We build food delivery boxes to order, each for one customer's porch, and fit them on site. We need the lid with its code lock as one finished unit, so that couriers can leave meals when nobody is home.

1. We need 20 lids a year.
2. The lid measures 308 by 166 mm and opens about one long edge. The box's back wall is 12 mm thick. The front wall takes up the outer 10 mm under the free edge. We cut the tops of the walls and make the catch to your drawing.
3. The open lid must stay up by itself while someone unloads with both hands.
4. The complete lid must weigh no more than 700 g.
5. Nothing may reach more than 60 mm into the box below the lid's inner face, or stand more than 3 mm proud of its outer face.
6. The customer opens it with a number code from outside. The courier can shut and lock it without knowing the code.
7. Locked, it must hold an upward pull of 8 N at the catch. It is there to stop a curious hand, not a burglar.
8. Locking or unlocking takes no more than half a second. Expect ten deliveries a day.
9. Each site has a 5 V USB charger rated at 1.5 A. The lid may draw no more than 4 W. If the power fails, a locked lid must stay locked.
10. The box stands under a porch roof, out of the rain, at 0 to 35 °C.
11. Each electrical part must be replaceable without scrapping the woodwork.
12. The maker is a small joinery shop. It cannot commission moulds and does not assemble circuit boards.

**Design reasoning**

**What the lid has to carry**

The loads are small. At 550 g the lid weighs 5.4 N, with its centre about 85 mm from the hinge, so lifting it takes 0.5 N m. The case that matters is the 8 N pull on the locked lid. It has to pass from the catch through the latch and its mounting into the wood.

**A latch with one moving arm**

A solenoid bolt could lock by itself as the lid shuts. Under an 8 N pull, though, it rubs on the catch and in its guide, so it needs about 2 × 0.3 × 8 = 4.8 N at the start of a 6 mm stroke. That is where a small solenoid within 4 W is weakest. A servo pushing a bolt through a link would keep the pull off the servo, but it adds a bolt, a guide and a link.

I let the arm of a 9 g hobby servo be the latch. Its shaft stands square to the lid. The two-arm horn is 28.6 mm long and turns 90° under a ledge on the front wall. The ledge's edge lies 8 mm from the shaft, so the 14.3 mm arm reaches 6.3 mm under it. Its tip ends about 4.5 mm behind the wall's inner face, so the wall needs a pocket there. Turned parallel to the wall, the 7 mm hub clears the edge by 4.5 mm. The pull runs along the shaft and does not turn the horn, so a locked lid needs no power.

Unlocking under the full pull costs most as the tip leaves the ledge: 0.3 × 8 N × 14.3 mm = 0.034 N m, plus about 0.006 N m at the gear's collar. Tilt in the bearings adds a little more, so the servo briefly passes its 0.04 N m rating. It stalls at 0.117 N m.

**Getting 8 N from a nylon arm into plywood**

At the hub the arm is 5.7 mm wide and 1.5 mm thick. The 4.5 mm lever gives 36 N mm and 17 MPa, and I estimate that the arm yields at about 23 N.

The horn is pushed onto the spline and bonded with cyanoacrylate. The tilting moment loads that bond to 64 N mm / (π × 2.25² × 2 mm) = 2 MPa. The gears and horn are nylon, because acetal would not take this bond. The output gear's collar then bears on the servo cap.

The servo's tabs face along the shaft, so I screw them down to two small blocks, glued to the tray and the panel. Bonding the case to the wall would save the blocks, but a dead servo would then have to be cut off. The block on the lead's side is notched. Only 0.2 mm lies between it and the case, too little for the 1.1 mm lead to pass from above, so the notch is open towards the free edge and the servo slides in from there.

The catch pulls 8 mm outside the line of the screws, and the tabs tilt on their inner edge, 6 mm behind it. The two screws together take 8 × (8 + 6) / 6 = 18.7 N. The one nearer the shaft takes 19.3 / 27.6 of that, or 13 N, which is 13 / (π × 2 × 6) = 0.3 MPa around its 6 mm in the wood.

**A shallow tray that also mounts the servo**

Four strips form a tray of 282 × 114.3 mm on the inner face. The strips are 25.4 mm high. The tops of the plugs in the controller stand 25.1 mm above the panel, so the rim just shelters them. The horn's inner arm passes 4.4 mm over the rim. The servo sits on the outside of the tray, towards the free edge.

**12 mm plywood throughout**

An 18 mm panel would add 169 g and bring the lid to about 720 g, over the limit. A 9 mm panel would leave 0.7 mm under the 8.3 mm deep screw pilots. At 12 mm, 3.7 mm remains.

At 20 lids a year nothing justifies special tooling. The panel is drilled and cut out on the router in one set-up, inner face up. The strips and the servo's two blocks are sawn from the same sheet and drilled. Eight 6 × 25 mm beech dowels locate them while the glue sets. The long strips are 0.4 mm shorter than the gap between the end strips, which leaves a glue line at each end.

**Hinges that also prop the lid**

A continuous hinge would block the path of the keypad's tail. Two 25 mm brass butt hinges leave 253 mm free between them. Their pins lie 1.8 mm outside the panel's edge. Each lid leaf has both its screws, since on one alone it could turn.

The back wall's inner face belongs 3.4 mm behind that edge, and its top 3.4 mm below the lid's inner face. The panel's outer corner then meets the wall at 90° + 2 × atan(1.8 / 13.6) = 105°. The lid leans there by its own weight, without a stay.

**Keypad outside, wiring inside**

Push buttons need depth, so I use a 4 × 4 membrane keypad. With its embossed keys it stands 1 mm proud. A slot at the keypad's edge would give water a way into the tray, so the film tail goes round the hinge edge instead. A 6 mm bevel there lets it bend on a 6 mm radius. The tail passes the back wall by 0.7 mm.

**A finished controller**

The keypad takes eight signal lines and the servo one. A bought Arduino Uno R3 has enough, takes power through its own USB socket, and needs no soldering. Eleven plug-in jumpers make the connections.

The board lies on 3 mm adhesive foam. Two 3 mm beech pegs in its mounting holes take the push of the USB plug. The controller's 0.05 A and the stalled servo's 0.7 A make 3.75 W at 5 V. The board's fuse holds 0.5 A and trips at 1 A, so the program must end the pulses half a second after each move.

On the box, the USB cable turns back over the hinge-side wall to a clip and a notch in the back wall, with an 80 mm loop for the swing.

**Assembly and repair**

1. Glue the dowels and pegs into the panel, then the long strips, then the end strips, then the servo's blocks.
2. Screw on the hinges.
3. Stick on the keypad and bend its tail round the edge.
4. Load and try the program, stick the foam under the controller, and press it over the pegs.
5. Slide the servo in between its blocks from the free edge, with its lead in the notch, and screw down its tabs.
6. Connect the servo for a moment, drive it to its locked angle and bond the horn.
7. Fit the USB plug and jumpers, and tape the servo lead over the rim.
8. Hang the lid and fit the ledge to the horn with 1 mm of play.

The controller and keypad peel off, and the jumpers pull out. Two screws free the servo, and it slides out towards the free edge with its lead. The horn goes with it, and is snipped off first if it has stopped over a screw. The new servo gets a new horn.

**Check against the brief**

The model that follows still lacks the lid switch, the thicker horn arm, the current limiter and the tray cover called for below, and this holds up its release.

- Volume and trade: met. The shop routes, saws, drills and assembles bought parts, and can send the foam out for laser cutting.
- Size: met, at 308 × 166 mm, with the hinge knuckles 3.4 mm outside the hinge edge. The servo's collar swings out to 1.9 mm from the front wall. The ledge stands 1.75 mm proud of that wall, so it must be a thin lip close to the horn and not run up to the lid. The hinges reach to 2.5 mm from the short edges, so the box's end walls need relief there.
- Stays open: met, at 105°, with the lid's centre 85 × sin 15° = 22 mm behind the pins. The panel's corner lands right on the outer top edge of the 12 mm back wall, so that edge must be left square. The lid must not be leant on.
- Mass: met, at an estimated 550 g, or 630 g in denser plywood, against 700 g.
- Room: met. The jumper loops reach about 49 mm into the box, of 60 mm allowed, and the keypad stands 1 mm proud, of 3 mm.
- Code and courier: missed. The hardware allows both only if the lid is shut first, and the program is to be tested. The courier must press a key to lock, and the horn can turn with the lid open. It then lands on top of the ledge and only the code brings it back, so a lid switch on a spare input must hold the horn in until the lid is down, at the cost of two more wires. The horn has only 1 mm of play under the ledge, so the switch must trip within the last 1 mm of closing. Which switch does that, what presses it on the front wall and how its wires cross the rim have to be worked out.
- 8 N pull: to be tested. By calculation the locked latch holds it, and the arm yields first, at about 23 N. The horn's bond is the least certain link, as its screw hole stays empty. The test must include the servo's tab screws, which sit in the plywood's edge, 2.1 mm from the ends of their blocks. Unlocking under the pull moves the load out to the tip, and 8 × 9.6 / (4.3 × 1.5² / 6) = 48 MPa at the arm's first hole is the very yield stress behind those 23 N. The horn must have a thicker arm: 2 mm brings this to 27 MPa.
- Half a second: met unloaded, at 90 / 400 = 0.23 s; to be tested under the full pull.
- Ten deliveries a day: to be tested on the nylon gears.
- Power: not shown. A stall draws 3.75 W, or 3.9 W if the stalled servo sees the full 5 V and not 4.8 V, but 4.3 W at the 5.25 V that USB allows. The servo's supply needs a current limiter set below 0.7 A, which the model lacks. A locked lid stays locked, but the customer is shut out until power returns. Whether a power bank on the cable's far end will do is a question for the buyer.
- Porch: not shown. Nothing is sealed, so the lid relies on the roof. For 0 to 35 °C, the makers' ratings of the servo, keypad and adhesives are still to be checked.
- Replaceable parts: met. The controller and keypad peel off, and the servo comes off its blocks with two screws.

Other weak spots remain. The latch is 252 mm from the far front corner, which can be prised up by twisting the panel. How wide a gap a hand can open there has to be worked out, and a second latch added if it lets the hand in. The lid has no handle, so the top of the front wall needs a finger notch. The jumpers stand above the open tray, where a bag can catch them, so the tray needs a cover that is yet to be drawn.

design.py (build123d, millimetres) builds the pieces and their assembly, and ends with product, the parts list, where each made piece names the folder of its shop programs. Its other words: bodies: what moves as one, the first standing still; joins: how the copies of a body hold; joints: a tree, each at 0 in the pose drawn; holds_by: the pair that keeps a setting, or hand, or load; stops: copies that meet at the end of a range; couples: gears, screws, belts and cables; cables: drawn only; order: each copy with the way it comes from, and how far; show: about six seconds of the product at work; stands: false if it is held, hung or bolted down; mounted: what a wall, door or bench holds; part_of: the larger machine; yearly: how many are made in a year; spec: the ratings, loads, sizes and flows of such a product; drives: what moves each axis; tools: tool points with their payload. Part 1 of 2:

FILE: design.py
"""Keypad-locked lid of a food delivery box. It lies open, inner face up, with its hinge edge at -x."""

import math

from build123d import *


# Panel and tray
PANEL_W = 166
PANEL_L = 308
PLY = 12  # walls and panel come from one sheet
PANEL_CORNER = 1
TRAY_W = 114.3
TRAY_L = 282
WALL_H = 25.4
GLUE_LINE = 0.2  # at each end of a long wall; takes up the scatter of saw, drill and sheet
LONG_WALL_L = TRAY_L - 2 * (PLY + GLUE_LINE)
LONG_WALL_X = (TRAY_W - PLY) / 2
END_WALL_Y = (TRAY_L - PLY) / 2

# Fluted beech dowels 6 x 25 tie the walls to the panel
DOWEL_D = 6
DOWEL_L = 25
DOWEL_FLUTES = 12
DOWEL_FLUTE_R = 0.4
DOWEL_CHAMFER = 1
DOWEL_IN_PANEL = 7
PANEL_DOWEL_DEPTH = 8
WALL_DOWEL_DEPTH = 19
LONG_DOWEL_PITCH = 192
END_DOWEL_PITCH = 64
DOWEL_PLACES = [(sx * LONG_WALL_X, sy * LONG_DOWEL_PITCH / 2) for sx in (-1, 1) for sy in (-1, 1)]
DOWEL_PLACES += [(sx * END_DOWEL_PITCH / 2, sy * END_WALL_Y) for sy in (-1, 1) for sx in (-1, 1)]

# Membrane keypad, stuck on the outer face
KEYPAD_L = 77
KEYPAD_W = 69
KEYPAD_CORNER = 4
KEYPAD_X = 7  # away from the hinge edge, so that the stock tail, 85 long with its connector, lies without a spare loop
KEYPAD_Y = -82
FILM_T = 0.3
SPACER_T = 0.2
OVERLAY_T = 0.3
KEY_RISE = 0.2
KEY_SIZE = 12
KEY_PITCH = (17, 15.5)
KEY_WINDOW = 9
KEYPAD_T = FILM_T + SPACER_T + OVERLAY_T + KEY_RISE

# Levels over the bench
FACE_Z = KEYPAD_T + PLY
RIM_Z = FACE_Z + WALL_H

TAIL_W = 20
TAIL_UPPER_R = 4
TAIL_RELIEF = 6  # bevel in the panel's outer edge, in which the tail bends and is not pinched when the lid opens
TAIL_RELIEF_L = TAIL_W + 2
RELIEF_CUTTER_D = 24  # on the outer face
TAIL_END = (-84.5, 22)  # x and z where the film enters the connector
TAIL_ANGLE = 47  # the connector leans over the panel

# Plugs and sockets of the 2.54 mm system
PITCH = 2.54
HOUSING_L = 14
CONTACT_D = 0.63
CONTACT_DEPTH = 6.5
MOUTH = 1.3
MOUTH_DEPTH = 0.5
PLUG_D = 2.5
PLUG_L = 12
PLUG_PIN_D = 0.64
PLUG_PIN_L = 6
STRIP_W = 2.5
STRIP_H = 8.5
LEG = 0.6
LEG_L = 3
LEG_HOLE = 1
HEADER_PIN_OUT = 6
HEADER_PINCH = 0.02

HINGE_L = 25
HINGE_LEAF = 13  # from the pin to the leaf's edge
HINGE_T = 0.8
HINGE_KNUCKLE_D = 3.2
HINGE_KNUCKLES = 4
HINGE_PIN_D = 1.6
HINGE_PLAY = 0.15
HINGE_HOLE_D = 3.7
HINGE_SINK_D = 5
HINGE_HOLE_X = 8
HINGE_HOLE_PITCH = 16
HINGE_GAP = 0.2  # between a knuckle and the other leaf
HINGE_ROOT = HINGE_KNUCKLE_D / 2 + HINGE_GAP  # from the pin to the leaf's root, which is set flush with the panel's edge
LEAF_DROOP = 90 + math.degrees(math.atan(HINGE_GAP / HINGE_LEAF))
HINGE_Y = 139
HINGE_X = -PANEL_W / 2 - HINGE_ROOT
HINGE_Z = FACE_Z + HINGE_KNUCKLE_D / 2
LID_RANGE = [0, LEAF_DROOP + 182]  # ends where the box leaves lie on the screw heads

# Countersunk wood screws 3.5 x 10, driven home
SCREW_D = 3.5
SCREW_L = 10
SCREW_HEAD_D = 7
SCREW_POINT = 4.2
SCREW_TOP_Z = FACE_Z + HINGE_T + (SCREW_HEAD_D - HINGE_SINK_D) / 2
PILOT_D = 2.4
PILOT_DEPTH = 8.3
SCREW_PLACES = [(HINGE_X + HINGE_HOLE_X, s * HINGE_Y + t * HINGE_HOLE_PITCH / 2) for s, t in ((1, 1), (1, -1), (-1, -1), (-1, 1))]

# Cloth tape
TAPE_T = 0.3
RIM_TAPE_L = 37
RIM_TAPE_Y = 32.5
RIM_TAPE_DROP = 20
RIM_TAPE_RIDGE = (3, 1.6)  # half width and height of the room for the lead
LEAD_ON_RIM = (54.5, 43)  # x of the lead where it goes under the tape, and where it comes out

# Micro servo; its origin lies on its base, under the output shaft
SERVO_L = 23
SERVO_W = 12
SERVO_WALL = 1
SERVO_CORNER = 0.6
SERVO_MID = (SERVO_L - SERVO_W) / 2
COVER_H = 4
DECK_Z = 15
ROOF_Z = 22
COLLAR_Z = 26
COLLAR_D = 11.8
PIN_COLLAR_D = 5.6
EAR_SPAN = 32
EAR_T = 2
EAR_HOLE_D = 2.2
EAR_HOLE_PITCH = 27.6
EAR_SLOT = 1.1
SPLINE_D = 4.7
SPLINE_ROOT_D = 4.3
SPLINE_TEETH = 20
SPLINE_Z = 29
SPLINE_PILOT = (1.8, 4.3)
LEAD_D = 1.1
LEAD_Z = 3.3
SERVO_GAP = 0.1  # between the side of the case and the wall
SERVO_LIFT = 0.6  # the servo hangs by its tabs, clear of the panel
SERVO_X = (TRAY_W + SERVO_W) / 2 + SERVO_GAP
SERVO_Y = 98
SERVO_Z = FACE_Z + SERVO_LIFT

# Two plywood blocks carry the servo's tabs, each with a round-headed servo screw 2 x 8
TAB_Y = [SERVO_MID + s * EAR_HOLE_PITCH / 2 for s in (-1, 1)]
BLOCK_L = 8
BLOCK_H = SERVO_LIFT + DECK_Z
BLOCK_X = (TRAY_W + PLY) / 2 - SERVO_X  # from the screw to the middle of the block
BLOCK_END = (EAR_HOLE_PITCH - SERVO_L) / 2 - 0.2  # from the screw to the end beside the case
LEAD_NOTCH = (3, 7)  # wood left at the wall, and height over the panel
TAB_SCREW_D = 2
TAB_SCREW_CORE = 1.45  # in the wood the screw is drawn without its thread
TAB_SCREW_L = 8
TAB_SCREW_HEAD = (3.8, 1.4)
TAB_SCREW_POINT = 2.4
TAB_PILOT_D = 1.4
TAB_PILOT_DEPTH = TAB_SCREW_L - EAR_T + 0.1

# Servo gearing, as module, pinion teeth and wheel teeth from the motor on
STAGES = [(0.2, 9, 45), (0.2, 10, 47), (0.3, 9, 29), (0.3, 10, 28)]
TOOTH_SHIFT = 0.3
PRESSURE_ANGLE = 20
BACKLASH = 0.12  # in modules
WHEEL_LEVELS = [(15.3, 16.3), (16.6, 17.9), (18.2, 20), (20.3, 24.2)]
PINION_TOPS = [16.5, 18.1, 20.2, 24.2]
GEAR_PIN_Y = STAGES[3][0] * (STAGES[3][1] + STAGES[3][2]) / 2
MOTOR_Y = GEAR_PIN_Y + STAGES[0][0] * (STAGES[0][1] + STAGES[0][2]) / 2
GEAR_PIN_D = 1
GEAR_PIN_LEVELS = (13, 25.4)
GEAR_PLAY = 0.05
STOP_LUG = (3.1, 4.2, 20, 0.6)  # inner and outer radius, degrees, height

# Servo motor, sensor, driver and case screws
MOTOR_D = 9.8
MOTOR_FLATS = 8
MOTOR_L = 10.5
MOTOR_BELL = 1.5
MOTOR_BOSS_D = 3.5
MOTOR_SHAFT_D = 0.8
MOTOR_TAG_X = 2.5
ARMATURE_D = 5.6
ARMATURE_L = 5
CAN_T = 0.3
SENSOR_D = 9
SENSOR_H = 4
SENSOR_SHAFT_D = 1.3
SENSOR_COLLAR_D = 1.8
SENSOR_FLAT = 0.3
SENSOR_SHAFT_TOP = 24
SENSOR_TAG_PITCH = 2
DRIVER_SIZE = (6.2, 9.5, 0.8)
DRIVER_Z = 1.8
CASE_SCREW_D = 1.6
CASE_SCREW_PINCH = 0.05  # the screws cut their own thread in the cap
CASE_SCREW_HEAD = (2.4, 1)
CASE_SCREW_TOP = 19.5
CASE_BOSS_D = 2.4
CASE_SCREW_GRID = (8.8, 19.8)

# Horn
HORN_L = 28.6
HORN_H = 4.3
HORN_T = 1.5
HORN_HUB_D = 7
HORN_ROOT_W = 6.4
HORN_TIP_W = 3.8
HORN_HOLE_D = 1.1
HORN_HOLES = 5
HORN_HOLE_FIRST = 4.7
HORN_HOLE_PITCH = 2
HORN_SOCKET = 2.5
HORN_RECESS = (4.6, 1.1)
HORN_ANGLE = 18  # 0 is locked, square to the wall; 90 is open
HORN_Z = SPLINE_Z - HORN_SOCKET
HORN_BORE = 2.2  # stays empty: the horn is pushed on the spline and bonded there with cyanoacrylate
HORN_PINCH = 0.05
LEDGE_R = 8  # from the shaft to the edge of the box's ledge
LATCH_PULL = 8  # newtons
SERVO_TRAVEL = 160
SERVO_CENTRE = 45  # horn angle at a pulse of 1.5 ms; 1 ms locks and 2 ms opens
LATCH_RANGE = [SERVO_CENTRE - HORN_ANGLE + s * SERVO_TRAVEL / 2 for s in (-1, 1)]

# Controller: an Uno R3 SMD as sold; x runs from its USB edge
BOARD_T = 1.6
BOARD_OUTLINE = [(0, 0), (66.04, 0), (66.04, 2.54), (68.58, 5.08), (68.58, 38.1), (66.04, 40.64), (66.04, 51.82), (64.52, 53.34), (0, 53.34)]
BOARD_CORNER = 1
BOARD_HOLE_D = 3.2
BOARD_HOLES = [(13.97, 2.54), (15.24, 50.8), (66.04, 7.62), (66.04, 35.56)]
STRIPS = {"power": (27.94, 2.54, 8), "analogue": (50.8, 2.54, 6), "low": (45.72, 50.8, 8), "high": (18.8, 50.8, 10)}  # first contact, ways
HEADER_PLACES = [(64.9, 27.94, 0), (19, 45.9, 90)]
RESET_AT = (7, 49.9)
RESET_W = 6
RESET_H = 3
RESET_BUTTON = (3.2, 0.9)
RESET_FLANGE = (4.4, 0.5)  # under the switch's cover
RESET_LEGS = (8, 4.5)
CRYSTAL_AT = (19, 26.3)
CRYSTAL_BASE = (11.4, 4.7, 0.8)  # HC-49 can for surface mounting
CRYSTAL_CAN = (10.2, 3.7, 4)
BOARD_AT = (-44.4, -21.5)

# The controller's small parts: length, width and height, then the places as x, y and turn
PROCESSOR = (5, 5, 0.9)
PROCESSOR_PLACES = [(42.9, 18.3, 0), (20.1, 34.7, 0)]  # the processor and its USB bridge
REGULATOR = (3.5, 6.5, 1.6)
REGULATOR_LEADS = (7, 3, 0.7, 2.3, 0.3)  # span, width of the tab and of a leg, pitch, thickness
REGULATOR_AT = (7.9, 17.5)
COMPARATOR = (3, 3, 1)
COMPARATOR_AT = (19.2, 20.6)
SMALL_CHIP = (1.6, 2.9, 1.1)
SMALL_CHIP_PLACES = [(8.6, 26.5, 90), (22.2, 15, 0), (13.2, 46.4, 0), (60, 25.3, 0)]
DIODE = (4.3, 2.6, 2.1)
DIODE_AT = (21.5, 2.4)
FUSE = (3.2, 4.5, 0.8)
FUSE_AT = (4.1, 26.7)
RESONATOR = (3.2, 1.3, 0.9)
RESONATOR_AT = (40.7, 24.6)
RESISTOR_ARRAY = (1.6, 3.2, 0.6)
RESISTOR_ARRAY_PLACES = [(13.1, 37, 0), (28.1, 23.7, 0), (28.1, 39.4, 0), (58.7, 33.5, 0)]
CHIP_CAPACITOR = (1.6, 0.8, 0.8)
CHIP_CAPACITOR_PLACES = [(x, 29.7, 0) for x in (12.2, 16.1, 22.2, 28.1, 59.8)] + [(28.1, 31.4, 0), (13.2, 42.1, 0), (40.2, 14, 0), (40.5, 22.4, 0)]
CHIP_CAPACITOR_PLACES += [(18.4, 15, 90), (25.7, 15, 90), (38.2, 9.7, 90), (42.7, 13.2, 90), (43.9, 23.7, 90)]
LED = (2, 1.25, 0.8)
LED_PLACES = [(28.1, y, 0) for y in (34.2, 36.6, 42.2)]
POWER_LED_AT = (58.7, 36.2)
CAN = (6.3, 5.4)  # diameter and height of the 47 microfarad capacitors
CAN_BASE = (6.6, 1, 1.2)  # width, height, cut corners
CAN_LEADS = (7.6, 0.7, 0.2)  # span, width, thickness
CAN_PLACES = [(18.9, 9.2, 0), (26.3, 9.2, 0)]
SOLDER_PAD = (1.8, 0.4)
SOLDER_PAD_PLACES = [(18.4 + i * PITCH, 39.7 + k * PITCH, 0) for i in (0, 1) for k in (0, 1)]

# Foam with adhesive on both faces lies under the whole controller, and is cut away round its legs
PAD_T = 3
PAD_OUTLINE = [(0.5, 11), (14.5, 11), (14.5, 4.5), (62, 4.5), (62, 49), (23.5, 49), (23.5, 42.5), (13, 42.5), (13, 52.5), (0.5, 52.5)]
PAD_CORNER = 1.5
PAD_LEG_HOLE_D = 3.5
PAD_PIN_HOLE_D = 6
BOARD_Z = FACE_Z + PAD_T

# Two beech pegs in the holes under the jumpers locate the controller and take the USB plug's push
PEG_D = 3
PEG_L = 12
PEG_CHAMFER = 0.4
PEG_IN_PANEL = 7.5
PEG_PLACES = [(BOARD_AT[0] + y, BOARD_AT[1] - x) for x, y in BOARD_HOLES[2:]]

# USB type B socket and plug; the origin is the middle of the socket's mouth edge
USB_AT = (-6.2, 38.1)
USB_BODY = (16.4, 12, 10.9)
USB_AXIS_Z = 5.7
USB_PINS = [(x, y) for x in (13, 15) for y in (-1.25, 1.25)]
USB_PIN_HOLE = 0.92
USB_LEGS = [(10.29, y) for y in (-6.02, 6.02)]
USB_LEG_HOLE = 2.33
USB_NOSE = (8, 7.3, 1.4)  # width, height, bevel
USB_PINCH = 0.03
USB_SEAM = 0.15
USB_NOSE_IN = 8.5
USB_NOSE_OUT = 3
USB_GRIP = (22.5, 10.4, 10.4)
USB_RELIEF = (11.5, 9.4, 6.2)  # length, root and tip diameter
USB_CABLE_D = 4.3

# Barrel jack 5.5 x 2.1; the origin is its rear terminal
JACK_AT = (11.9, 7.62)
JACK_FRONT = 13.7
JACK_L = 14.5
JACK_BLOCK = (3.5, 9, 11)
JACK_AXIS_Z = 6.5
JACK_MOUTH = (6.4, 9.5)
JACK_PIN_D = 2
JACK_TABS = [(0, 0, 90), (-6, 0, 90), (-3, -4.7, 0)]
JACK_TAB = (2.4, 0.4)
JACK_SLOT = (3, 1)

# The servo lead's socket hangs over the USB plug
LEAD_SOCKET_AT = (-12, 13, 45)
LEAD_SOCKET_HEADING = 257
JUMPER_D = 1.3

BASE = (Align.CENTER, Align.CENTER, Align.MIN)
HANGING = (Align.CENTER, Align.CENTER, Align.MAX)


def strip_contact(strip, way):
    x, y, _ = STRIPS[strip]
    return x + way * PITCH, y


def polar(radius, degrees):
    return radius * math.cos(math.radians(degrees)), radius * math.sin(math.radians(degrees))


# Woodwork

def make_lid_panel():
    with BuildPart() as panel:
        with BuildSketch():
            RectangleRounded(PANEL_W, PANEL_L, PANEL_CORNER)
        extrude(amount=PLY)
        with Locations(*[(x, y, PLY) for x, y in DOWEL_PLACES]):
            Hole(DOWEL_D / 2, PANEL_DOWEL_DEPTH)
        with Locations(*[(x, y, PLY) for x, y in SCREW_PLACES]):
            Hole(PILOT_D / 2, PILOT_DEPTH)
        with Locations(*[(x, y, PLY) for x, y in PEG_PLACES]):
            Hole(PEG_D / 2, PEG_IN_PANEL)
        with BuildSketch():
            with Locations((TAIL_RELIEF - (PANEL_W + RELIEF_CUTTER_D) / 2, KEYPAD_Y)):
                SlotCenterToCenter(TAIL_RELIEF_L, RELIEF_CUTTER_D, rotation=90)
        extrude(amount=TAIL_RELIEF + 1, taper=45, mode=Mode.SUBTRACT)
    return panel.part


def wall(length, dowel_pitch):
    with BuildPart() as strip:
        Box(length, PLY, WALL_H, align=BASE)
        with GridLocations(dowel_pitch, 0, 2, 1):
            Hole(DOWEL_D / 2, WALL_DOWEL_DEPTH)
    return strip.part


def make_long_wall():
    return wall(LONG_WALL_L, LONG_DOWEL_PITCH)


def make_end_wall():
    return wall(TRAY_W, END_DOWEL_PITCH)


def servo_block(side):
    """Stands under one of the servo's tabs. The origin lies on the panel, under the screw; `side` points away from the case."""
    with BuildPart() as block:
        with Locations((BLOCK_X, side * (BLOCK_L / 2 - BLOCK_END), 0)):
            Box(PLY, BLOCK_L, BLOCK_H, align=BASE)
        with Locations((0, 0, BLOCK_H)):
            Hole(TAB_PILOT_D / 2, TAB_PILOT_DEPTH)
    return block.part


def make_plain_block():
    return servo_block(1)


def make_notched_block():
    """The notch is open towards the free edge, so that the servo slides in and out with its lead."""
    leg, high = LEAD_NOTCH
    with BuildPart() as block:
        add(servo_block(-1))
        with Locations((TRAY_W / 2 + leg - SERVO_X, 0, 0)):
            Box(PLY, 3 * BLOCK_L, high, align=(Align.MIN, Align.CENTER, Align.MIN), mode=Mode.SUBTRACT)
    return block.part


def make_dowel():
    with BuildPart() as dowel:
        Cylinder(DOWEL_D / 2, DOWEL_L, align=BASE)
        chamfer(dowel.edges().filter_by(GeomType.CIRCLE), DOWEL_CHAMFER)
        with PolarLocations(DOWEL_D / 2, DOWEL_FLUTES, start_angle=180 / DOWEL_FLUTES):
            Cylinder(DOWEL_FLUTE_R, DOWEL_L, align=BASE, mode=Mode.SUBTRACT)
    return dowel.part


def make_board_peg():
    with BuildPart() as peg:
        Cylinder(PEG_D / 2, PEG_L, align=BASE)
        chamfer(peg.edges().filter_by(GeomType.CIRCLE), PEG_CHAMFER)
    return peg.part


# Hinges: the pin runs along y through the origin

def hinge_leaf(side, knuckles):
    radius, step = HINGE_KNUCKLE_D / 2, HINGE_L / HINGE_KNUCKLES
    with BuildPart() as leaf:
        with Locations((side * (HINGE_ROOT + HINGE_LEAF) / 2, 0, -radius)):
            Box(HINGE_LEAF - HINGE_ROOT, HINGE_L, HINGE_T, align=BASE)
        fillet(leaf.edges().filter_by(Axis.Z).group_by(Axis.X)[-1 if side > 0 else 0], HINGE_T / 2)
        for k in knuckles:
            with Locations((0, (k + 0.5) * step - HINGE_L / 2, 0)):
                Cylinder(radius, step - HINGE_PLAY, rotation=(90, 0, 0))
                with Locations((side * HINGE_ROOT / 2, 0, -radius)):
                    Box(HINGE_ROOT, step - HINGE_PLAY, HINGE_T, align=BASE)
        with Locations((side * HINGE_HOLE_X, 0, HINGE_T - radius)):
            with GridLocations(0, HINGE_HOLE_PITCH, 1, 2):
                CounterSinkHole(HINGE_HOLE_D / 2, HINGE_SINK_D / 2, counter_sink_angle=90)
    return leaf.part


def make_lid_leaf():
    with BuildPart() as leaf:
        add(hinge_leaf(1, range(1, HINGE_KNUCKLES, 2)))
        Cylinder(HINGE_PIN_D / 2, HINGE_L - 1, rotation=(90, 0, 0))  # the pin is tight in this leaf and drawn as one with it
    return leaf.part


def make_box_leaf():
    with BuildPart() as leaf:
        add(hinge_leaf(-1, range(0, HINGE_KNUCKLES, 2)))
        Cylinder(HINGE_PIN_D / 2 + 0.03, HINGE_L, rotation=(90, 0, 0), mode=Mode.SUBTRACT)
    return leaf.part


def cross_recess(span, depth):
    with BuildPart() as recess:
        for turn in (0, 90):
            Box(span, span / 4, depth, rotation=(0, 0, turn), align=HANGING)
        Cone(span / 5, span / 2, depth, align=HANGING, mode=Mode.INTERSECT)
    return recess.part


def make_hinge_screw():
    head = (SCREW_HEAD_D - SCREW_D) / 2
    with BuildPart() as screw:
        with BuildSketch(Plane.XZ):
            Polygon((0, 0), (0, -SCREW_L), (0.15, -SCREW_L), (SCREW_D / 2, SCREW_POINT - SCREW_L), (SCREW_D / 2, -head), (SCREW_HEAD_D / 2, 0), align=None)
        revolve(axis=Axis.Z)
        add(cross_recess(0.6 * SCREW_HEAD_D, head), mode=Mode.SUBTRACT)
    return screw.part


# Tape

def make_rim_tape():
    """Folded over the wall, with a ridge where the lead runs under it. The origin lies on the middle of the rim."""
    wide, high = RIM_TAPE_RIDGE
    ends = [(x - LONG_WALL_X, s * RIM_TAPE_L / 2) for x, s in zip(LEAD_ON_RIM, (1, -1))]
    with BuildPart() as tape:
        for skin, mode in ((TAPE_T, Mode.ADD), (0, Mode.SUBTRACT)):
            with BuildPart(mode=mode):
                with Locations((0, 0, skin)):
                    Box(PLY + 2 * skin, RIM_TAPE_L, RIM_TAPE_DROP + skin, align=HANGING)
                for x, y in ends:
                    with BuildSketch(Plane.XZ.offset(-y)):
                        with Locations((x, 0.2)):
                            Ellipse(wide + skin, high + skin)
                loft()
    return tape.part


# Servo, as sold: the motor lies towards +y

def case_screw_places():
    return [(sx * CASE_SCREW_GRID[0] / 2, SERVO_MID + sy * CASE_SCREW_GRID[1] / 2) for sx in (-1, 1) for sy in (-1, 1)]


def case_shell(low, high, room_low, room_high):
    """One storey of the case: walls, and a boss in each corner."""
    with BuildPart() as shell:
        with BuildSketch(Plane.XY.offset(low)):
            with Locations((0, SERVO_MID)):
                RectangleRounded(SERVO_W, SERVO_L, SERVO_CORNER)
        extrude(amount=high - low)
        chamfer([e for group in (0, -1) for e in shell.edges().group_by(Axis.Z)[group]], 0.2)
        with BuildSketch(Plane.XY.offset(room_low)):
            with Locations((0, SERVO_MID)):
                Rectangle(SERVO_W - 2 * SERVO_WALL, SERVO_L - 2 * SERVO_WALL)
            with Locations(*case_screw_places()):
                Circle(CASE_BOSS_D / 2, mode=Mode.SUBTRACT)
        extrude(amount=room_high - room_low, mode=Mode.SUBTRACT)
    return shell.part


def motor_section(inset=0):
    with BuildSketch() as section:
        Circle(MOTOR_D / 2 - inset)
        Rectangle(MOTOR_D, MOTOR_FLATS - 2 * inset, mode=Mode.INTERSECT)
    return section.sketch


def make_servo_cover():
    with BuildPart() as cover:
        add(case_shell(0, COVER_H, SERVO_WALL, COVER_H))
        with Locations(*case_screw_places()):
            Cylinder(CASE_BOSS_D / 2, COVER_H, align=BASE)
            Cylinder(CASE_SCREW_D / 2, COVER_H, align=BASE, mode=Mode.SUBTRACT)
            Cylinder(CASE_SCREW_HEAD[0] / 2 + 0.05, CASE_SCREW_HEAD[1], align=BASE, mode=Mode.SUBTRACT)
        with Locations((0, 0, SERVO_WALL)):
            with GridLocations(DRIVER_SIZE[0] - 0.6, 0, 2, 1):
                Box(0.6, 5, DRIVER_Z - SERVO_WALL, align=BASE)  # ribs under the driver
        with Locations((0, (SERVO_WALL - SERVO_W) / 2, COVER_H)):
            Box(3 * LEAD_D + 0.5, SERVO_WALL, 2 * (COVER_H - LEAD_Z), align=HANGING, mode=Mode.SUBTRACT)  # the lead's notch
    return cover.part


def make_servo_case():
    under_deck = DECK_Z - SERVO_WALL
    with BuildPart() as case:
        add(case_shell(COVER_H, DECK_Z, COVER_H, under_deck))
        with BuildSketch(Plane.XY.offset(under_deck)):  # seats of the sensor and the motor
            with Locations((0, SERVO_MID)):
                Rectangle(SERVO_W - SERVO_WALL, SERVO_L - SERVO_WALL)
            Circle(SENSOR_D / 2, mode=Mode.SUBTRACT)
            with Locations((0, MOTOR_Y)):
                add(motor_section(), mode=Mode.SUBTRACT)
        extrude(amount=-SENSOR_H + 1)
        with Locations((0, GEAR_PIN_Y, DECK_Z)):
            Cylinder(GEAR_PIN_D, WHEEL_LEVELS[0][0] - DECK_Z - GEAR_PLAY, align=BASE)
        with Locations((0, GEAR_PIN_Y, GEAR_PIN_LEVELS[0])):
            Cylinder(GEAR_PIN_D / 2, DECK_Z, align=BASE, mode=Mode.SUBTRACT)
        Hole((SENSOR_COLLAR_D + GEAR_PLAY) / 2)
        with Locations((0, MOTOR_Y)):
            Hole(MOTOR_BOSS_D / 2)
        with Locations(*case_screw_places()):
            Hole(CASE_SCREW_D / 2)
    return case.part


def ring_sector(inner, outer, middle, span):
    with BuildSketch() as sector:
        with BuildLine():
            arcs = [CenterArc((0, 0), r, middle - span / 2, span) for r in (inner, outer)]
            for end in (0, 1):
                Line(arcs[0] @ end, arcs[1] @ end)
        make_face()
    return sector.sketch


def make_servo_cap():
    under_roof, ceiling = ROOF_Z - SERVO_WALL, COLLAR_Z - SERVO_WALL
    lug_inner, _, lug_span, lug_h = STOP_LUG
    with BuildPart() as cap:
        add(case_shell(DECK_Z, ROOF_Z, DECK_Z, under_roof))
        with BuildSketch(Plane.XY.offset(DECK_Z)):
            with Locations((0, SERVO_MID)):
                RectangleRounded(SERVO_W, EAR_SPAN, SERVO_CORNER)
                Rectangle(SERVO_W, SERVO_L - 2 * SERVO_WALL, mode=Mode.SUBTRACT)
                with GridLocations(0, EAR_HOLE_PITCH, 1, 2):
                    Circle(EAR_HOLE_D / 2, mode=Mode.SUBTRACT)
                with GridLocations(0, EAR_SPAN, 1, 2):
                    Rectangle(EAR_SLOT, EAR_SPAN - EAR_HOLE_PITCH, mode=Mode.SUBTRACT)
        extrude(amount=EAR_T)
        with BuildPart() as collar:
            with BuildSketch(Plane.XY.offset(ROOF_Z)):
                Circle(COLLAR_D / 2)
                with Locations((0, GEAR_PIN_Y)):
                    Circle(PIN_COLLAR_D / 2)
            extrude(amount=COLLAR_Z - ROOF_Z)
            fillet(collar.edges().group_by(Axis.Z)[-1], 0.4)
        with Locations((0, 0, under_roof)):
            Cylinder(COLLAR_D / 2 - SERVO_WALL, ceiling - under_roof, align=BASE, mode=Mode.SUBTRACT)
        with BuildSketch(Plane.XY.offset(ceiling)):  # the ends of this rib stop the output gear's lug
            add(ring_sector(lug_inner, COLLAR_D / 2 - SERVO_WALL / 2, 90, 360 - SERVO_TRAVEL - lug_span - 2))
        extrude(amount=-lug_h)
        with Locations((0, GEAR_PIN_Y, under_roof)):
            Cylinder(PIN_COLLAR_D / 2 - 0.8, PINION_TOPS[3] + 2 * GEAR_PLAY - under_roof, align=BASE, mode=Mode.SUBTRACT)
            Cylinder(GEAR_PIN_D / 2, GEAR_PIN_LEVELS[1] - under_roof, align=BASE, mode=Mode.SUBTRACT)
        Hole(SPLINE_D / 2 + GEAR_PLAY)  # plain bearing of the output
        with Locations(*[(x, y, DECK_Z) for x, y in case_screw_places()]):
            Cylinder((CASE_SCREW_D - CASE_SCREW_PINCH) / 2, CASE_SCREW_TOP + 0.8 - DECK_Z, align=BASE, mode=Mode.SUBTRACT)
    return cap.part


def make_servo_case_screw():
    head_d, head_h = CASE_SCREW_HEAD
    with BuildPart() as screw:
        Cylinder(head_d / 2, head_h, align=BASE)
        Cylinder(CASE_SCREW_D / 2, CASE_SCREW_TOP, align=BASE)
        with Locations(Rot(180, 0, 0)):
            add(cross_recess(0.7 * head_d, 0.7 * head_h), mode=Mode.SUBTRACT)
    return screw.part


def make_tab_screw():
    """The origin lies under the head."""
    wide, high = TAB_SCREW_HEAD
    with BuildPart() as screw:
        with BuildSketch(Plane.XZ):
            Polygon((0, high), (0, -TAB_SCREW_L), (0.15, -TAB_SCREW_L), (TAB_SCREW_CORE / 2, TAB_SCREW_POINT - TAB_SCREW_L), (TAB_SCREW_CORE / 2, -EAR_T), (TAB_SCREW_D / 2, -EAR_T), (TAB_SCREW_D / 2, 0), (wide / 2, 0), (wide / 2, high), align=None)
        revolve(axis=Axis.Z)
        with Locations((0, 0, high)):
            add(cross_recess(0.6 * wide, 0.7 * high), mode=Mode.SUBTRACT)
    return screw.part


def gear_outline(module, teeth, shift, first):
    """Involute spur teeth; the first one points along the angle `first`."""
    pressure = math.radians(PRESSURE_ANGLE)
    involute = lambda angle: math.tan(angle) - angle
    pitch = module * teeth / 2
    base, root, tip = pitch * math.cos(pressure), pitch + module * (shift - 1.25), pitch + module * (shift + 1)
    at_base = (math.pi / 2 + 2 * shift * math.tan(pressure) - BACKLASH / 2) / teeth + involute(pressure)
    half = lambda r: math.degrees(at_base - involute(math.acos(min(base / r, 1))))
    radii = [root - module / 10, base, (base + tip) / 2, tip]
    flanks = [[polar(r, side * half(r)) for r in radii] for side in (-1, 1)]
    with BuildSketch() as tooth:
        with BuildLine():
            for flank in flanks:
                Line(*flank[:2])
                ThreePointArc(*flank[1:])
            for end in (0, -1):
                Line(flanks[0][end], flanks[1][end])
        make_face()
    with BuildSketch() as outline:
        Circle(root)
        with PolarLocations(0, teeth, start_angle=first):
            add(tooth.sketch)
    return outline.sketch


def pinion_outline(stage, towards):
    module, teeth, _ = STAGES[stage]
    return gear_outline(module, teeth, TOOTH_SHIFT, towards)


def wheel_outline(stage, towards):
    module, _, teeth = STAGES[stage]
    return gear_outline(module, teeth, -TOOTH_SHIFT, towards + 180 / teeth)


def compound_gear(stage, wheel_towards, pinion_towards, shaft_d):
    low, high = WHEEL_LEVELS[stage]
    wheel, pinion = wheel_outline(stage, wheel_towards), pinion_outline(stage + 1, pinion_towards)
    with BuildPart() as gear:
        with BuildSketch(Plane.XY.offset(low)):
            add(wheel)
        extrude(amount=high - low)
        with BuildSketch(Plane.XY.offset(high)):
            add(pinion)
        extrude(amount=PINION_TOPS[stage + 1] - high)
        with Locations((0, 0, PINION_TOPS[stage + 1])):
            Hole((shaft_d + GEAR_PLAY) / 2)
    return gear.part


def make_servo_first_gear():
    return compound_gear(0, 90, 270, GEAR_PIN_D)


def make_servo_second_gear():
    return compound_gear(1, 90, 90, SENSOR_SHAFT_D)


def make_servo_third_gear():
    return compound_gear(2, 270, 270, GEAR_PIN_D)


def spline_section(smaller=0):
    """20-tooth micro servo spline."""
    with BuildSketch() as section:
        Polygon(*[polar(((SPLINE_D, SPLINE_ROOT_D)[k % 2] - smaller) / 2, k * 180 / SPLINE_TEETH) for k in range(2 * SPLINE_TEETH)], align=None)
    return section.sketch


def sensor_key_section():
    with BuildSketch() as section:
        Circle(SENSOR_SHAFT_D / 2)
        with Locations((SENSOR_SHAFT_D / 2, 0)):
            Rectangle(2 * SENSOR_FLAT, SENSOR_SHAFT_D, mode=Mode.SUBTRACT)
    return section.sketch


def make_servo_output_gear():
    low, high = WHEEL_LEVELS[3]
    lug_inner, lug_outer, lug_span, lug_h = STOP_LUG
    wheel = wheel_outline(3, 90)
    with BuildPart() as gear:
        with BuildSketch(Plane.XY.offset(low)):
            add(wheel)
        extrude(amount=high - low)
        with Locations((0, 0, high)):
            Cylinder(SPLINE_D / 2, HORN_Z - 0.2 - high, align=BASE)
            Cylinder(lug_inner - 0.2, COLLAR_Z - SERVO_WALL - 2 * GEAR_PLAY - high, align=BASE)  # bears on the cap when the lid is pulled
        with BuildSketch(Plane.XY.offset(high)):
            add(spline_section())
        extrude(amount=SPLINE_Z - high)
        with BuildSketch(Plane.XY.offset(high)):
            add(ring_sector(lug_inner - 0.4, lug_outer, 270 + HORN_ANGLE - SERVO_CENTRE, lug_span))
        extrude(amount=lug_h)
        with BuildSketch(Plane.XY.offset(low)):
            add(sensor_key_section())
        extrude(amount=SENSOR_SHAFT_TOP - low, mode=Mode.SUBTRACT)
        with Locations((0, 0, SPLINE_Z)):
            Hole(SPLINE_PILOT[0] / 2, SPLINE_PILOT[1])
    return gear.part


def make_servo_gear_pin():
    low, high = GEAR_PIN_LEVELS
    with BuildPart() as pin:
        with Locations((0, 0, low)):
            Cylinder(GEAR_PIN_D / 2, high - low, align=BASE)
        chamfer(pin.edges().filter_by(GeomType.CIRCLE), 0.1)
    return pin.part


def make_servo_motor():
    """Steel can with two magnets, end bell and solder tags."""
    top = DECK_Z - SERVO_WALL
    with BuildPart() as motor:
        with BuildSketch(Plane.XY.offset(top)):
            add(motor_section())
        extrude(amount=-MOTOR_L)
        with Locations((0, 0, top)):
            Cylinder(MOTOR_BOSS_D / 2, SERVO_WALL - 0.2, align=BASE)
        with Locations((0, 0, top - MOTOR_L)):
            with GridLocations(2 * MOTOR_TAG_X, 0, 2, 1):
                Box(1, 0.3, 1.6, align=HANGING)
        with Locations((0, 0, top - CAN_T)):
            Cylinder(ARMATURE_D / 2 + 0.3, MOTOR_L - MOTOR_BELL - CAN_T, align=HANGING, mode=Mode.SUBTRACT)
            Hole((MOTOR_SHAFT_D + GEAR_PLAY) / 2)
    return motor.part


def make_servo_rotor():
    """Three-pole armature with its commutator and shaft."""
    top = DECK_Z - SERVO_WALL
    with BuildPart() as rotor:
        with BuildSketch(Plane.XY.offset(top - CAN_T - 1)):
            Circle(ARMATURE_D / 2)
            with PolarLocations(ARMATURE_D / 2, 3):
                Rectangle(ARMATURE_D / 2, MOTOR_SHAFT_D, mode=Mode.SUBTRACT)
        extrude(amount=-ARMATURE_L)
        with Locations((0, 0, top - MOTOR_L + MOTOR_BELL + 0.1)):
            Cylinder(MOTOR_SHAFT_D, MOTOR_L - MOTOR_BELL - CAN_T - 0.2, align=BASE)
        with Locations((0, 0, top - MOTOR_L)):
            Cylinder(MOTOR_SHAFT_D / 2, PINION_TOPS[0] - top + MOTOR_L, align=BASE)
    return rotor.part


def make_servo_pinion():
    outline = pinion_outline(0, 270)
    with BuildPart() as pinion:
        with BuildSketch(Plane.XY.offset(DECK_Z + 0.1)):
            add(outline)
        extrude(amount=PINION_TOPS[0] - DECK_Z - 0.1)
        with Locations((0, 0, PINION_TOPS[0])):
            Hole(MOTOR_SHAFT_D / 2)
    return pinion.part


def make_servo_potentiometer():
    top = DECK_Z - SERVO_WALL
    with BuildPart() as body:
        with Locations((0, 0, top)):
            Cylinder(SENSOR_D / 2, SENSOR_H, align=HANGING)
            Hole(SENSOR_D / 2 - 1, SENSOR_H - 2)  # room of the wiper over the carbon track
            Hole((SENSOR_COLLAR_D + GEAR_PLAY) / 2)
        with Locations((0, 3, top - SENSOR_H)):
            with GridLocations(SENSOR_TAG_PITCH, 0, 3, 1):
                Box(0.9, 0.3, 1.5, align=HANGING)
    return body.part


def make_servo_sensor_shaft():
    top = DECK_Z - SERVO_WALL
    with BuildPart() as shaft:
        with Locations((0, 0, top - SENSOR_H)):
            Cylinder(SENSOR_COLLAR_D / 2, WHEEL_LEVELS[1][0] - GEAR_PLAY - top + SENSOR_H, align=BASE)
            Cylinder(SENSOR_SHAFT_D / 2, WHEEL_LEVELS[3][0] - top + SENSOR_H, align=BASE)
        with Locations((0, 0, top - 2 * GEAR_PLAY)):
            Cylinder(SENSOR_D / 2 - 1.4, SENSOR_H - 2 - 3 * GEAR_PLAY, align=HANGING)  # wiper carrier
        with BuildSketch(Plane.XY.offset(WHEEL_LEVELS[3][0])):
            add(sensor_key_section())
        extrude(amount=SENSOR_SHAFT_TOP - WHEEL_LEVELS[3][0])
    return shaft.part


def make_servo_driver_board():
    with BuildPart() as driver:
        with Locations((0, 0, DRIVER_Z)):
            Box(*DRIVER_SIZE, align=BASE)
        with Locations((0, 0, DRIVER_Z + DRIVER_SIZE[2])):
            Box(4.4, 3, 1.2, align=BASE)  # controller and bridge
        with Locations((0, 0, DRIVER_Z)):
            with GridLocations(2, 3.5, 2, 2):
                Box(0.8, 1.6, 0.6, align=HANGING)
    return driver.part


def make_horn():
    tip = (HORN_L - HORN_TIP_W) / 2
    recess_d, recess_depth = HORN_RECESS
    with BuildPart() as horn:
        with BuildSketch(Plane.XY.offset(HORN_H - 0.1)):
            Polygon((tip, -HORN_TIP_W / 2), (tip, HORN_TIP_W / 2), (0, HORN_ROOT_W / 2), (-tip, HORN_TIP_W / 2), (-tip, -HORN_TIP_W / 2), (0, -HORN_ROOT_W / 2), align=None)
            with GridLocations(2 * tip, 0, 2, 1):
                Circle(HORN_TIP_W / 2)
        extrude(amount=-HORN_T)
        Cylinder(HORN_HUB_D / 2, HORN_H, align=BASE)
        with Locations(*[(s * (HORN_HOLE_FIRST + k * HORN_HOLE_PITCH), 0) for s in (-1, 1) for k in range(HORN_HOLES)]):
            Hole(HORN_HOLE_D / 2)
        with Locations((0, 0, HORN_H)):
            CounterBoreHole(HORN_BORE / 2, recess_d / 2, recess_depth)
        with BuildSketch():
            add(spline_section(HORN_PINCH))
        extrude(amount=HORN_SOCKET, mode=Mode.SUBTRACT)
        Cone(SPLINE_D / 2 + 0.2, SPLINE_ROOT_D / 2 - 0.1, 0.5, align=BASE, mode=Mode.SUBTRACT)
    return horn.part


# Sockets and plugs of the 2.54 mm system: the mouths lie on z = 0 and face +z

def socket_body(ways, height):
    with BuildPart() as body:
        Box(ways * PITCH, STRIP_W, height, align=HANGING)
        with GridLocations(PITCH, 0, ways, 1):
            Box(MOUTH, MOUTH, MOUTH_DEPTH, align=HANGING, mode=Mode.SUBTRACT)
            Hole(CONTACT_D / 2, CONTACT_DEPTH)
    return body.part


def socket_strip(ways):
    with BuildPart() as strip:
        add(socket_body(ways, STRIP_H))
        with Locations((0, 0, -STRIP_H)):
            with GridLocations(PITCH, 0, ways, 1):
                Box(LEG, LEG, LEG_L, align=HANGING)
    return strip.part


def crimp_housing(ways):
    with BuildPart() as housing:
        add(socket_body(ways, HOUSING_L))
        with Locations((0, STRIP_W / 2, -HOUSING_L / 3)):
            with GridLocations(PITCH, 0, ways, 1):
                Box(MOUTH, 0.8, 2, mode=Mode.SUBTRACT)  # windows of the contacts' catches
    return housing.part


def make_socket_strip_6():
    return socket_strip(6)


def make_socket_strip_8():
    return socket_strip(8)


def make_socket_strip_10():
    return socket_strip(10)


def make_keypad_connector():
    return crimp_housing(8)


def make_servo_lead_socket():
    return crimp_housing(3)


def make_jumper_plug():
    with BuildPart() as plug:
        Cylinder(PLUG_D / 2, PLUG_L, align=BASE)
        chamfer(plug.edges().filter_by(GeomType.CIRCLE), 0.3)
        Cylinder(PLUG_PIN_D / 2, PLUG_PIN_L, align=HANGING)
    return plug.part


# Keypad: z = 0 is the panel's outer face

def keypad_sheet(top, thickness):
    with BuildPart() as sheet:
        with BuildSketch(Plane.XY.offset(top)):
            RectangleRounded(KEYPAD_L, KEYPAD_W, KEYPAD_CORNER)
        extrude(amount=-thickness)
    return sheet.part


def make_keypad_circuit_film():
    """The printed circuit film, whose tail bends round the hinge edge."""
    end = Vector(TAIL_END[0] - KEYPAD_X, TAIL_END[1] - KEYPAD_T)
    upper = end + Vector(polar(TAIL_UPPER_R, TAIL_ANGLE - 90))
    lower_r = TAIL_RELIEF + FILM_T / 2
    lower = Vector(TAIL_RELIEF - PANEL_W / 2 - KEYPAD_X, TAIL_RELIEF)
    span = upper - lower
    straight = math.degrees(math.atan2(span.Y, span.X) + math.acos((lower_r - TAIL_UPPER_R) / span.length))  # where it leaves both bends
    with BuildPart() as film:
        add(keypad_sheet(0, FILM_T))
        with BuildSketch(Plane.XZ):
            with BuildLine():
                sides = []
                for skin in (-FILM_T / 2, FILM_T / 2):
                    bend = CenterArc(upper, TAIL_UPPER_R + skin, TAIL_ANGLE + 90, straight - TAIL_ANGLE - 90)
                    turn = CenterArc(lower, lower_r + skin, straight, 270 - straight)
                    Line(bend @ 1, turn @ 0)
                    run = Line(turn @ 1, (-KEYPAD_L / 2, (turn @ 1).Y))
                    sides.append((bend @ 0, run @ 1))
                for a, b in zip(*sides):
                    Line(a, b)
            make_face()
        extrude(amount=TAIL_W / 2, both=True)
    return film.part


def make_keypad_spacer():
    with BuildPart() as spacer:
        add(keypad_sheet(-FILM_T, SPACER_T))
        with GridLocations(*KEY_PITCH, 4, 4):
            Hole(KEY_WINDOW / 2, KEYPAD_T)
    return spacer.part


def make_keypad_overlay():
    """Sixteen embossed keys; the upper circuit film is drawn as one with them"""
    with BuildPart() as overlay:
        add(keypad_sheet(-FILM_T - SPACER_T, OVERLAY_T))
        with BuildSketch(Plane.XY.offset(-KEYPAD_T)):
            with GridLocations(*KEY_PITCH, 4, 4):
                RectangleRounded(KEY_SIZE, KEY_SIZE, 1.5)
        extrude(amount=KEY_RISE)
    return overlay.part


# Controller

def header_pin_places(x, y, turn):
    return [(Location((x, y, 0), (0, 0, turn)) * at).position for at in GridLocations(PITCH, PITCH, 2, 3).local_locations]


def make_controller_board():
    legs = [strip_contact(name, way) for name, (_, _, ways) in STRIPS.items() for way in range(ways)]
    legs += [at for place in HEADER_PLACES for at in header_pin_places(*place)]
    with BuildPart() as board:
        with BuildSketch() as outline:
            Polygon(*BOARD_OUTLINE, align=None)
            fillet(outline.vertices(), BOARD_CORNER)
            with Locations(*BOARD_HOLES):
                Circle(BOARD_HOLE_D / 2, mode=Mode.SUBTRACT)
            with Locations(*legs):
                Circle(LEG_HOLE / 2, mode=Mode.SUBTRACT)
            with Locations(USB_AT):
                with Locations(*USB_PINS):
                    Circle(USB_PIN_HOLE / 2, mode=Mode.SUBTRACT)
                with Locations(*USB_LEGS):
                    Circle(USB_LEG_HOLE / 2, mode=Mode.SUBTRACT)
            with Locations(JACK_AT):
                with Locations(*[Location((x, y), turn) for x, y, turn in JACK_TABS]):
                    SlotOverall(*JACK_SLOT, mode=Mode.SUBTRACT)
        extrude(amount=BOARD_T)
    return board.part


def make_board_pad():
    with BuildPart() as pad:
        with BuildSketch() as outline:
            Polygon(*PAD_OUTLINE, align=None)
            fillet(outline.vertices(), PAD_CORNER)
            with Locations(USB_AT):
                with Locations(*USB_LEGS):
                    Circle(PAD_LEG_HOLE_D / 2, mode=Mode.SUBTRACT)
                with Locations((sum(x for x, _ in USB_PINS) / len(USB_PINS), 0)):
                    Circle(PAD_PIN_HOLE_D / 2, mode=Mode.SUBTRACT)
        extrude(amount=PAD_T)
    return pad.part


def package(size, leads=0, lead_w=0.3, pitch=0):
    """A surface-mounted body, with a row of leads at each end."""
    with BuildPart() as body:
        Box(*size, align=BASE)
        chamfer(body.edges().group_by(Axis.Z)[-1], min(size) / 8)
        if leads:
            with GridLocations(0, pitch, 1, leads):
                Box(size[0] + 1.4, lead_w, size[2] / 3, align=BASE)
    return body.part


def make_processor():
    return package(PROCESSOR)


def make_comparator():
    return package(COMPARATOR, leads=4, pitch=0.65)


def make_small_chip():
    return package(SMALL_CHIP, leads=3, lead_w=0.4, pitch=0.95)


def make_diode():
    return package(DIODE, leads=1, lead_w=1.5)


def make_polyfuse():
    return package(FUSE)


def make_resonator():
    return package(RESONATOR)


def make_resistor_array():
    return package(RESISTOR_ARRAY, leads=4, lead_w=0.45, pitch=0.8)


def make_chip_capacitor():
    return package(CHIP_CAPACITOR)


def make_signal_led():
    return package(LED)


def make_power_led():
    return package(LED)


def make_regulator_leads():
    """The lead frame runs through the middle of the body and steps down to the board on both sides."""
    span, tab_w, leg_w, pitch, thickness = REGULATOR_LEADS
    knee, level = REGULATOR[0] / 2 + 2 * thickness, REGULATOR[2] / 2
    with BuildPart() as leads:
        with BuildSketch():
            Rectangle(span / 2, tab_w, align=(Align.MAX, Align.CENTER))
            Rectangle(REGULATOR[0] / 2, 2 * pitch + leg_w)
            with GridLocations(0, pitch, 1, 3):
                Rectangle(span / 2, leg_w, align=(Align.MIN, Align.CENTER))
        extrude(amount=level + thickness)
        Box(2 * (knee - thickness), span, level, align=BASE, mode=Mode.SUBTRACT)
        with Locations(*[(s * (knee + span / 2), 0, thickness) for s in (-1, 1)]):
            Box(span, span, level, align=BASE, mode=Mode.SUBTRACT)
    return leads.part


def make_regulator():
    with BuildPart() as regulator:
        add(package(REGULATOR))
        add(make_regulator_leads(), mode=Mode.SUBTRACT)
    return regulator.part


def make_capacitor_base():
    width, height, corner = CAN_BASE
    with BuildPart() as base:
        Box(width, width, height, align=BASE)
        chamfer(base.edges().filter_by(Axis.Z).group_by(Axis.Y)[0], corner)
        add(make_capacitor_can(), mode=Mode.SUBTRACT)
    return base.part


def make_capacitor_can():
    with BuildPart() as can:
        with Locations((0, 0, CAN_BASE[1])):
            Cylinder(CAN[0] / 2, CAN[1] - CAN_BASE[1], align=BASE)
        fillet(can.edges().group_by(Axis.Z)[-1], 0.4)
        span, width, thickness = CAN_LEADS
        Box(width, span, thickness, align=BASE)
        Box(width, span / 3, CAN_BASE[1], align=BASE)
    return can.part


def make_solder_pad():
    with BuildPart() as pad:
        Cylinder(SOLDER_PAD[0] / 2, SOLDER_PAD[1], align=BASE)
        fillet(pad.edges().group_by(Axis.Z)[-1], 0.3)
    return pad.part


def make_header_pins():
    with BuildPart() as pins:
        with Locations((0, 0, -LEG_L)):
            with GridLocations(PITCH, PITCH, 2, 3):
                Box(LEG, LEG, LEG_L + PITCH + HEADER_PIN_OUT, align=BASE)
    return pins.part


def make_header_bar():
    with BuildPart() as bar:
        Box(2 * PITCH, 3 * PITCH, PITCH, align=BASE)
        with GridLocations(2 * PITCH, PITCH, 2, 2):
            Box(LEG, LEG, PITCH, rotation=(0, 0, 45), align=BASE, mode=Mode.SUBTRACT)
        with GridLocations(PITCH, PITCH, 2, 3):
            Box(LEG - HEADER_PINCH, LEG - HEADER_PINCH, PITCH, align=BASE, mode=Mode.SUBTRACT)
    return bar.part


def make_reset_switch():
    with BuildPart() as switch:
        Box(RESET_W, RESET_W, RESET_H, align=BASE)
        chamfer(switch.edges().group_by(Axis.Z)[-1], 0.3)
        with GridLocations(RESET_LEGS[0] - 1, RESET_LEGS[1], 2, 2):
            Box(2, 0.8, 0.3, align=BASE)
        with Locations(((1 - RESET_LEGS[0]) / 2, 0)):
            Box(2, 0.8, 0.3, align=BASE)  # earths the cover
        with Locations((0, 0, RESET_H)):
            Hole(RESET_BUTTON[0] / 2, 1)
        with Locations((0, 0, RESET_H - 1)):
            Cylinder(RESET_FLANGE[0] / 2, RESET_FLANGE[1], align=BASE, mode=Mode.SUBTRACT)
    return switch.part


def make_reset_button():
    d, rise = RESET_BUTTON
    with BuildPart() as button:
        with Locations((0, 0, RESET_H - 1)):
            Cylinder(d / 2, 1 + rise, align=BASE)
            Cylinder(RESET_FLANGE[0] / 2, RESET_FLANGE[1], align=BASE)
        fillet(button.edges().group_by(Axis.Z)[-1], 0.3)
    return button.part


def make_crystal():
    with BuildPart() as crystal:
        for length, width, height in (CRYSTAL_BASE, CRYSTAL_CAN):
            with BuildSketch():
                SlotOverall(length, width)
            extrude(amount=height)
        fillet(crystal.edges().group_by(Axis.Z)[-1], 0.5)
    return crystal.part

def make_barrel_jack():
    block_l, wide, high = JACK_BLOCK
    mouth_d, mouth_depth = JACK_MOUTH
    front = Plane.YZ.offset(-JACK_FRONT)
    with BuildPart() as jack:
        with Locations((block_l / 2 - JACK_FRONT, 0, 0)):
            Box(block_l, wide, high, align=BASE)
        with BuildSketch(front):
            Rectangle(wide - 1, JACK_AXIS_Z, align=(Align.CENTER, Align.MIN))
            with Locations((0, JACK_AXIS_Z)):
                Circle((wide - 1) / 2)
        extrude(amount=JACK_L)
        with BuildSketch(front):
            with Locations((0, JACK_AXIS_Z)):
                Circle(mouth_d / 2)
                Circle(JACK_PIN_D / 2, mode=Mode.SUBTRACT)
        extrude(amount=mouth_depth, mode=Mode.SUBTRACT)
        with Locations(*[Location((x, y), turn) for x, y, turn in JACK_TABS]):
            Box(*JACK_TAB, LEG_L, align=HANGING)
        with Locations((JACK_TABS[2][0], JACK_TABS[2][1] + 0.3, 0)):
            Box(JACK_TAB[0], JACK_TAB[1] + 0.6, LEG_L, align=BASE)
    return jack.part


def usb_nose_section(narrower=0):
    wide, high, bevel = USB_NOSE
    with BuildSketch() as section:
        Rectangle(wide - narrower, high)
        chamfer(section.vertices().group_by(Axis.Y)[-1], bevel)
    return section.sketch


def usb_plane(x):
    return Plane.YZ.offset(x).shift_origin((x, 0, USB_AXIS_Z))


def make_usb_socket():
    with BuildPart() as socket:
        Box(*USB_BODY, align=(Align.MIN, Align.CENTER, Align.MIN))
        fillet(socket.edges().filter_by(Axis.X).group_by(Axis.Z)[-1], 0.6)
        with BuildSketch(usb_plane(0)):
            add(usb_nose_section(USB_PINCH))
        extrude(amount=USB_NOSE_IN, mode=Mode.SUBTRACT)
        with Locations(*USB_PINS):
            Cylinder(LEG / 2, LEG_L, align=HANGING)
        with Locations(*[(x, 0.97 * y) for x, y in USB_LEGS]):
            Box(1.8, 0.3, LEG_L, align=HANGING)
    return socket.part


def make_usb_plug_nose():
    with BuildPart() as nose:
        with BuildSketch(usb_plane(-USB_NOSE_OUT)):
            add(usb_nose_section())
        extrude(amount=USB_NOSE_OUT + USB_NOSE_IN)
        with Locations((-USB_NOSE_OUT, 0, USB_AXIS_Z + USB_NOSE[1] / 2)):
            Box(USB_NOSE_OUT + USB_NOSE_IN, USB_SEAM, USB_SEAM, align=(Align.MIN, Align.CENTER, Align.MAX), mode=Mode.SUBTRACT)
    return nose.part


def make_usb_plug_shell():
    with BuildPart() as shell:
        with BuildSketch(usb_plane(-USB_NOSE_OUT)):
            RectangleRounded(*USB_GRIP[1:], 1.8)
        extrude(amount=-USB_GRIP[0])
        chamfer([e for end in (0, -1) for e in shell.edges().group_by(Axis.X)[end]], 0.3)
    return shell.part


def make_usb_plug_relief():
    length, root_d, tip_d = USB_RELIEF
    start = -USB_NOSE_OUT - USB_GRIP[0]
    with BuildPart() as relief:
        with BuildSketch(Plane.XY.offset(USB_AXIS_Z)):
            with BuildLine():
                neck = Polyline((start, root_d / 2), (start, 0), (start - length, 0), (start - length, tip_d / 2), (start - 0.6 * length, tip_d / 2))
                TangentArc((start - 0.6 * length, tip_d / 2), (start, root_d / 2), tangent=(1, 0))
            make_face()
        revolve(axis=Axis((0, 0, USB_AXIS_Z), (1, 0, 0)))
    return relief.part


# Places

ON_BOARD = Location((*BOARD_AT, BOARD_Z), (0, 0, -90))
ON_TOP = ON_BOARD * Location((0, 0, BOARD_T))
IN_SERVO = Location((SERVO_X, SERVO_Y, SERVO_Z))
ON_KEYPAD = Location((KEYPAD_X, KEYPAD_Y, KEYPAD_T))
KEYPAD_MOUTH = Location((TAIL_END[0], KEYPAD_Y, TAIL_END[1]), (0, 90 - TAIL_ANGLE, 0)) * Location((0, 0, HOUSING_L), (0, 0, 90))
LEAD_MOUTH = Location(LEAD_SOCKET_AT, (0, 0, LEAD_SOCKET_HEADING + 90)) * Rot(90, 0, 0) * Location((0, 0, HOUSING_L))


def strip_place(name):
    x, y, ways = STRIPS[name]
    return ON_TOP * Location((x + (ways - 1) * PITCH / 2, y, STRIP_H))


def on_controller(places):
    return [ON_TOP * Location((x, y), turn) for x, y, turn in places]


def in_strip(name, way):
    return ON_TOP * Location((*strip_contact(name, way), STRIP_H))


# Plugs in D9 to D2 for the keypad, then ground, 5 V and D11 for the servo; the far ends follow in the same order
BOARD_PLUGS = [in_strip("high", way) for way in (8, 9)] + [in_strip("low", way) for way in range(6)]
BOARD_PLUGS += [in_strip("power", 6), in_strip("power", 4), in_strip("high", 6)]
FAR_PLUGS = [KEYPAD_MOUTH * Location(((3.5 - way) * PITCH, 0, 0)) for way in range(8)]
FAR_PLUGS += [LEAD_MOUTH * Location((way * PITCH, 0, 0)) for way in (-1, 0, 1)]

# Wiring: each jumper's colour and the points that it passes, from its far plug to the board
JUMPERS = [
    ("white", [(-58, -71, 46), (-45, -70, 47), (-26, -68, 47), (-8, -64, 47), (2, -61.5, 46)]),
    ("red", [(-63, -70, 49), (-57, -63, 55), (-45, -62, 57), (-26, -62, 56), (-7, -64, 53), (3, -63.5, 48)]),
    ("yellow", [(-58, -77, 46), (-45, -75.5, 48), (-26, -73, 48), (-7, -69, 48), (2, -67.5, 46)]),
    ("white", [(-58, -79.5, 45.5), (-45, -78, 47), (-26, -76.5, 47), (-8, -73, 47), (2, -70.5, 45.5)]),
    ("black", [(-58, -82, 45), (-45, -80, 45), (-26, -79, 44.5), (-8, -75.5, 45), (2, -73, 44.5)]),
    ("orange", [(-58, -86, 47), (-45, -86, 49), (-26, -83, 49), (-8, -79, 48.5), (2, -76, 46.5)]),
    ("blue", [(-58, -88, 45), (-45, -85.5, 45.5), (-26, -82, 45), (-8, -78.5, 45), (2, -77.7, 44.5)]),
    ("green", [(-63, -94.5, 46.5), (-62, -101, 49.5), (-58, -104, 51.5), (-48.5, -98, 52), (-36, -90, 52), (-24, -83, 51.5), (-14, -80, 50.5), (-6, -80.5, 49), (2, -80.5, 46)]),
    ("brown", [(-23, -30, 48), (-26, -48, 54), (-30, -61, 60), (-37, -69, 61), (-42, -67, 51)]),
    ("red", [(-24, -25, 45), (-32, -38, 49), (-39, -50, 49), (-42, -57, 46)]),
    ("orange", [(-17, -29, 47), (-14, -40, 49), (-6, -50, 49), (2, -55, 46)]),
]

# The servo's flat lead: points of its middle wire, and the side on which the orange wire lies
LEAD_PATH = [
    ((SERVO_X, SERVO_Y - 3, SERVO_Z + LEAD_Z), (1, 0, 0)),
    ((SERVO_X, SERVO_Y - 9, SERVO_Z + LEAD_Z), (1, 0, 0)),
    ((62.5, 79, 19.5), (1, 0, 1)),
    ((61.5, 70, 28), (0, 1, 1)),
    ((59.5, 62, 38.5), (-1, 1, 1)),
    ((LEAD_ON_RIM[0], RIM_TAPE_Y + RIM_TAPE_L / 2, RIM_Z + 0.65), (-1, 0, 0)),
    ((sum(LEAD_ON_RIM) / 2, RIM_TAPE_Y, RIM_Z + 0.65), (-1, 0, 0)),
    ((LEAD_ON_RIM[1], RIM_TAPE_Y - RIM_TAPE_L / 2, RIM_Z + 0.65), (-1, 0, 0)),
    ((41.7, 10, RIM_Z + 0.2), (-1, 0, -0.2)),
    ((37.5, 4.5, 35), (-1, 0, -0.7)),
    ((26, 1, 27), (0, 0.5, -1)),
    ((13, 4, 23), (0.3, 0.5, -1)),
    ((5.5, 13, 23), (1, 0, -1)),
    ((3.5, 33, 29), (1, 0, 0)),
    ((4, 47, 38), (1, 0, 0)),
    ((2.5, 51, 47), (1, 0, 0)),
    ((-1.5, 44, 53), (1, 0, 0)),
    ((-6.5, 32, 51), (1, 0, 0)),
]
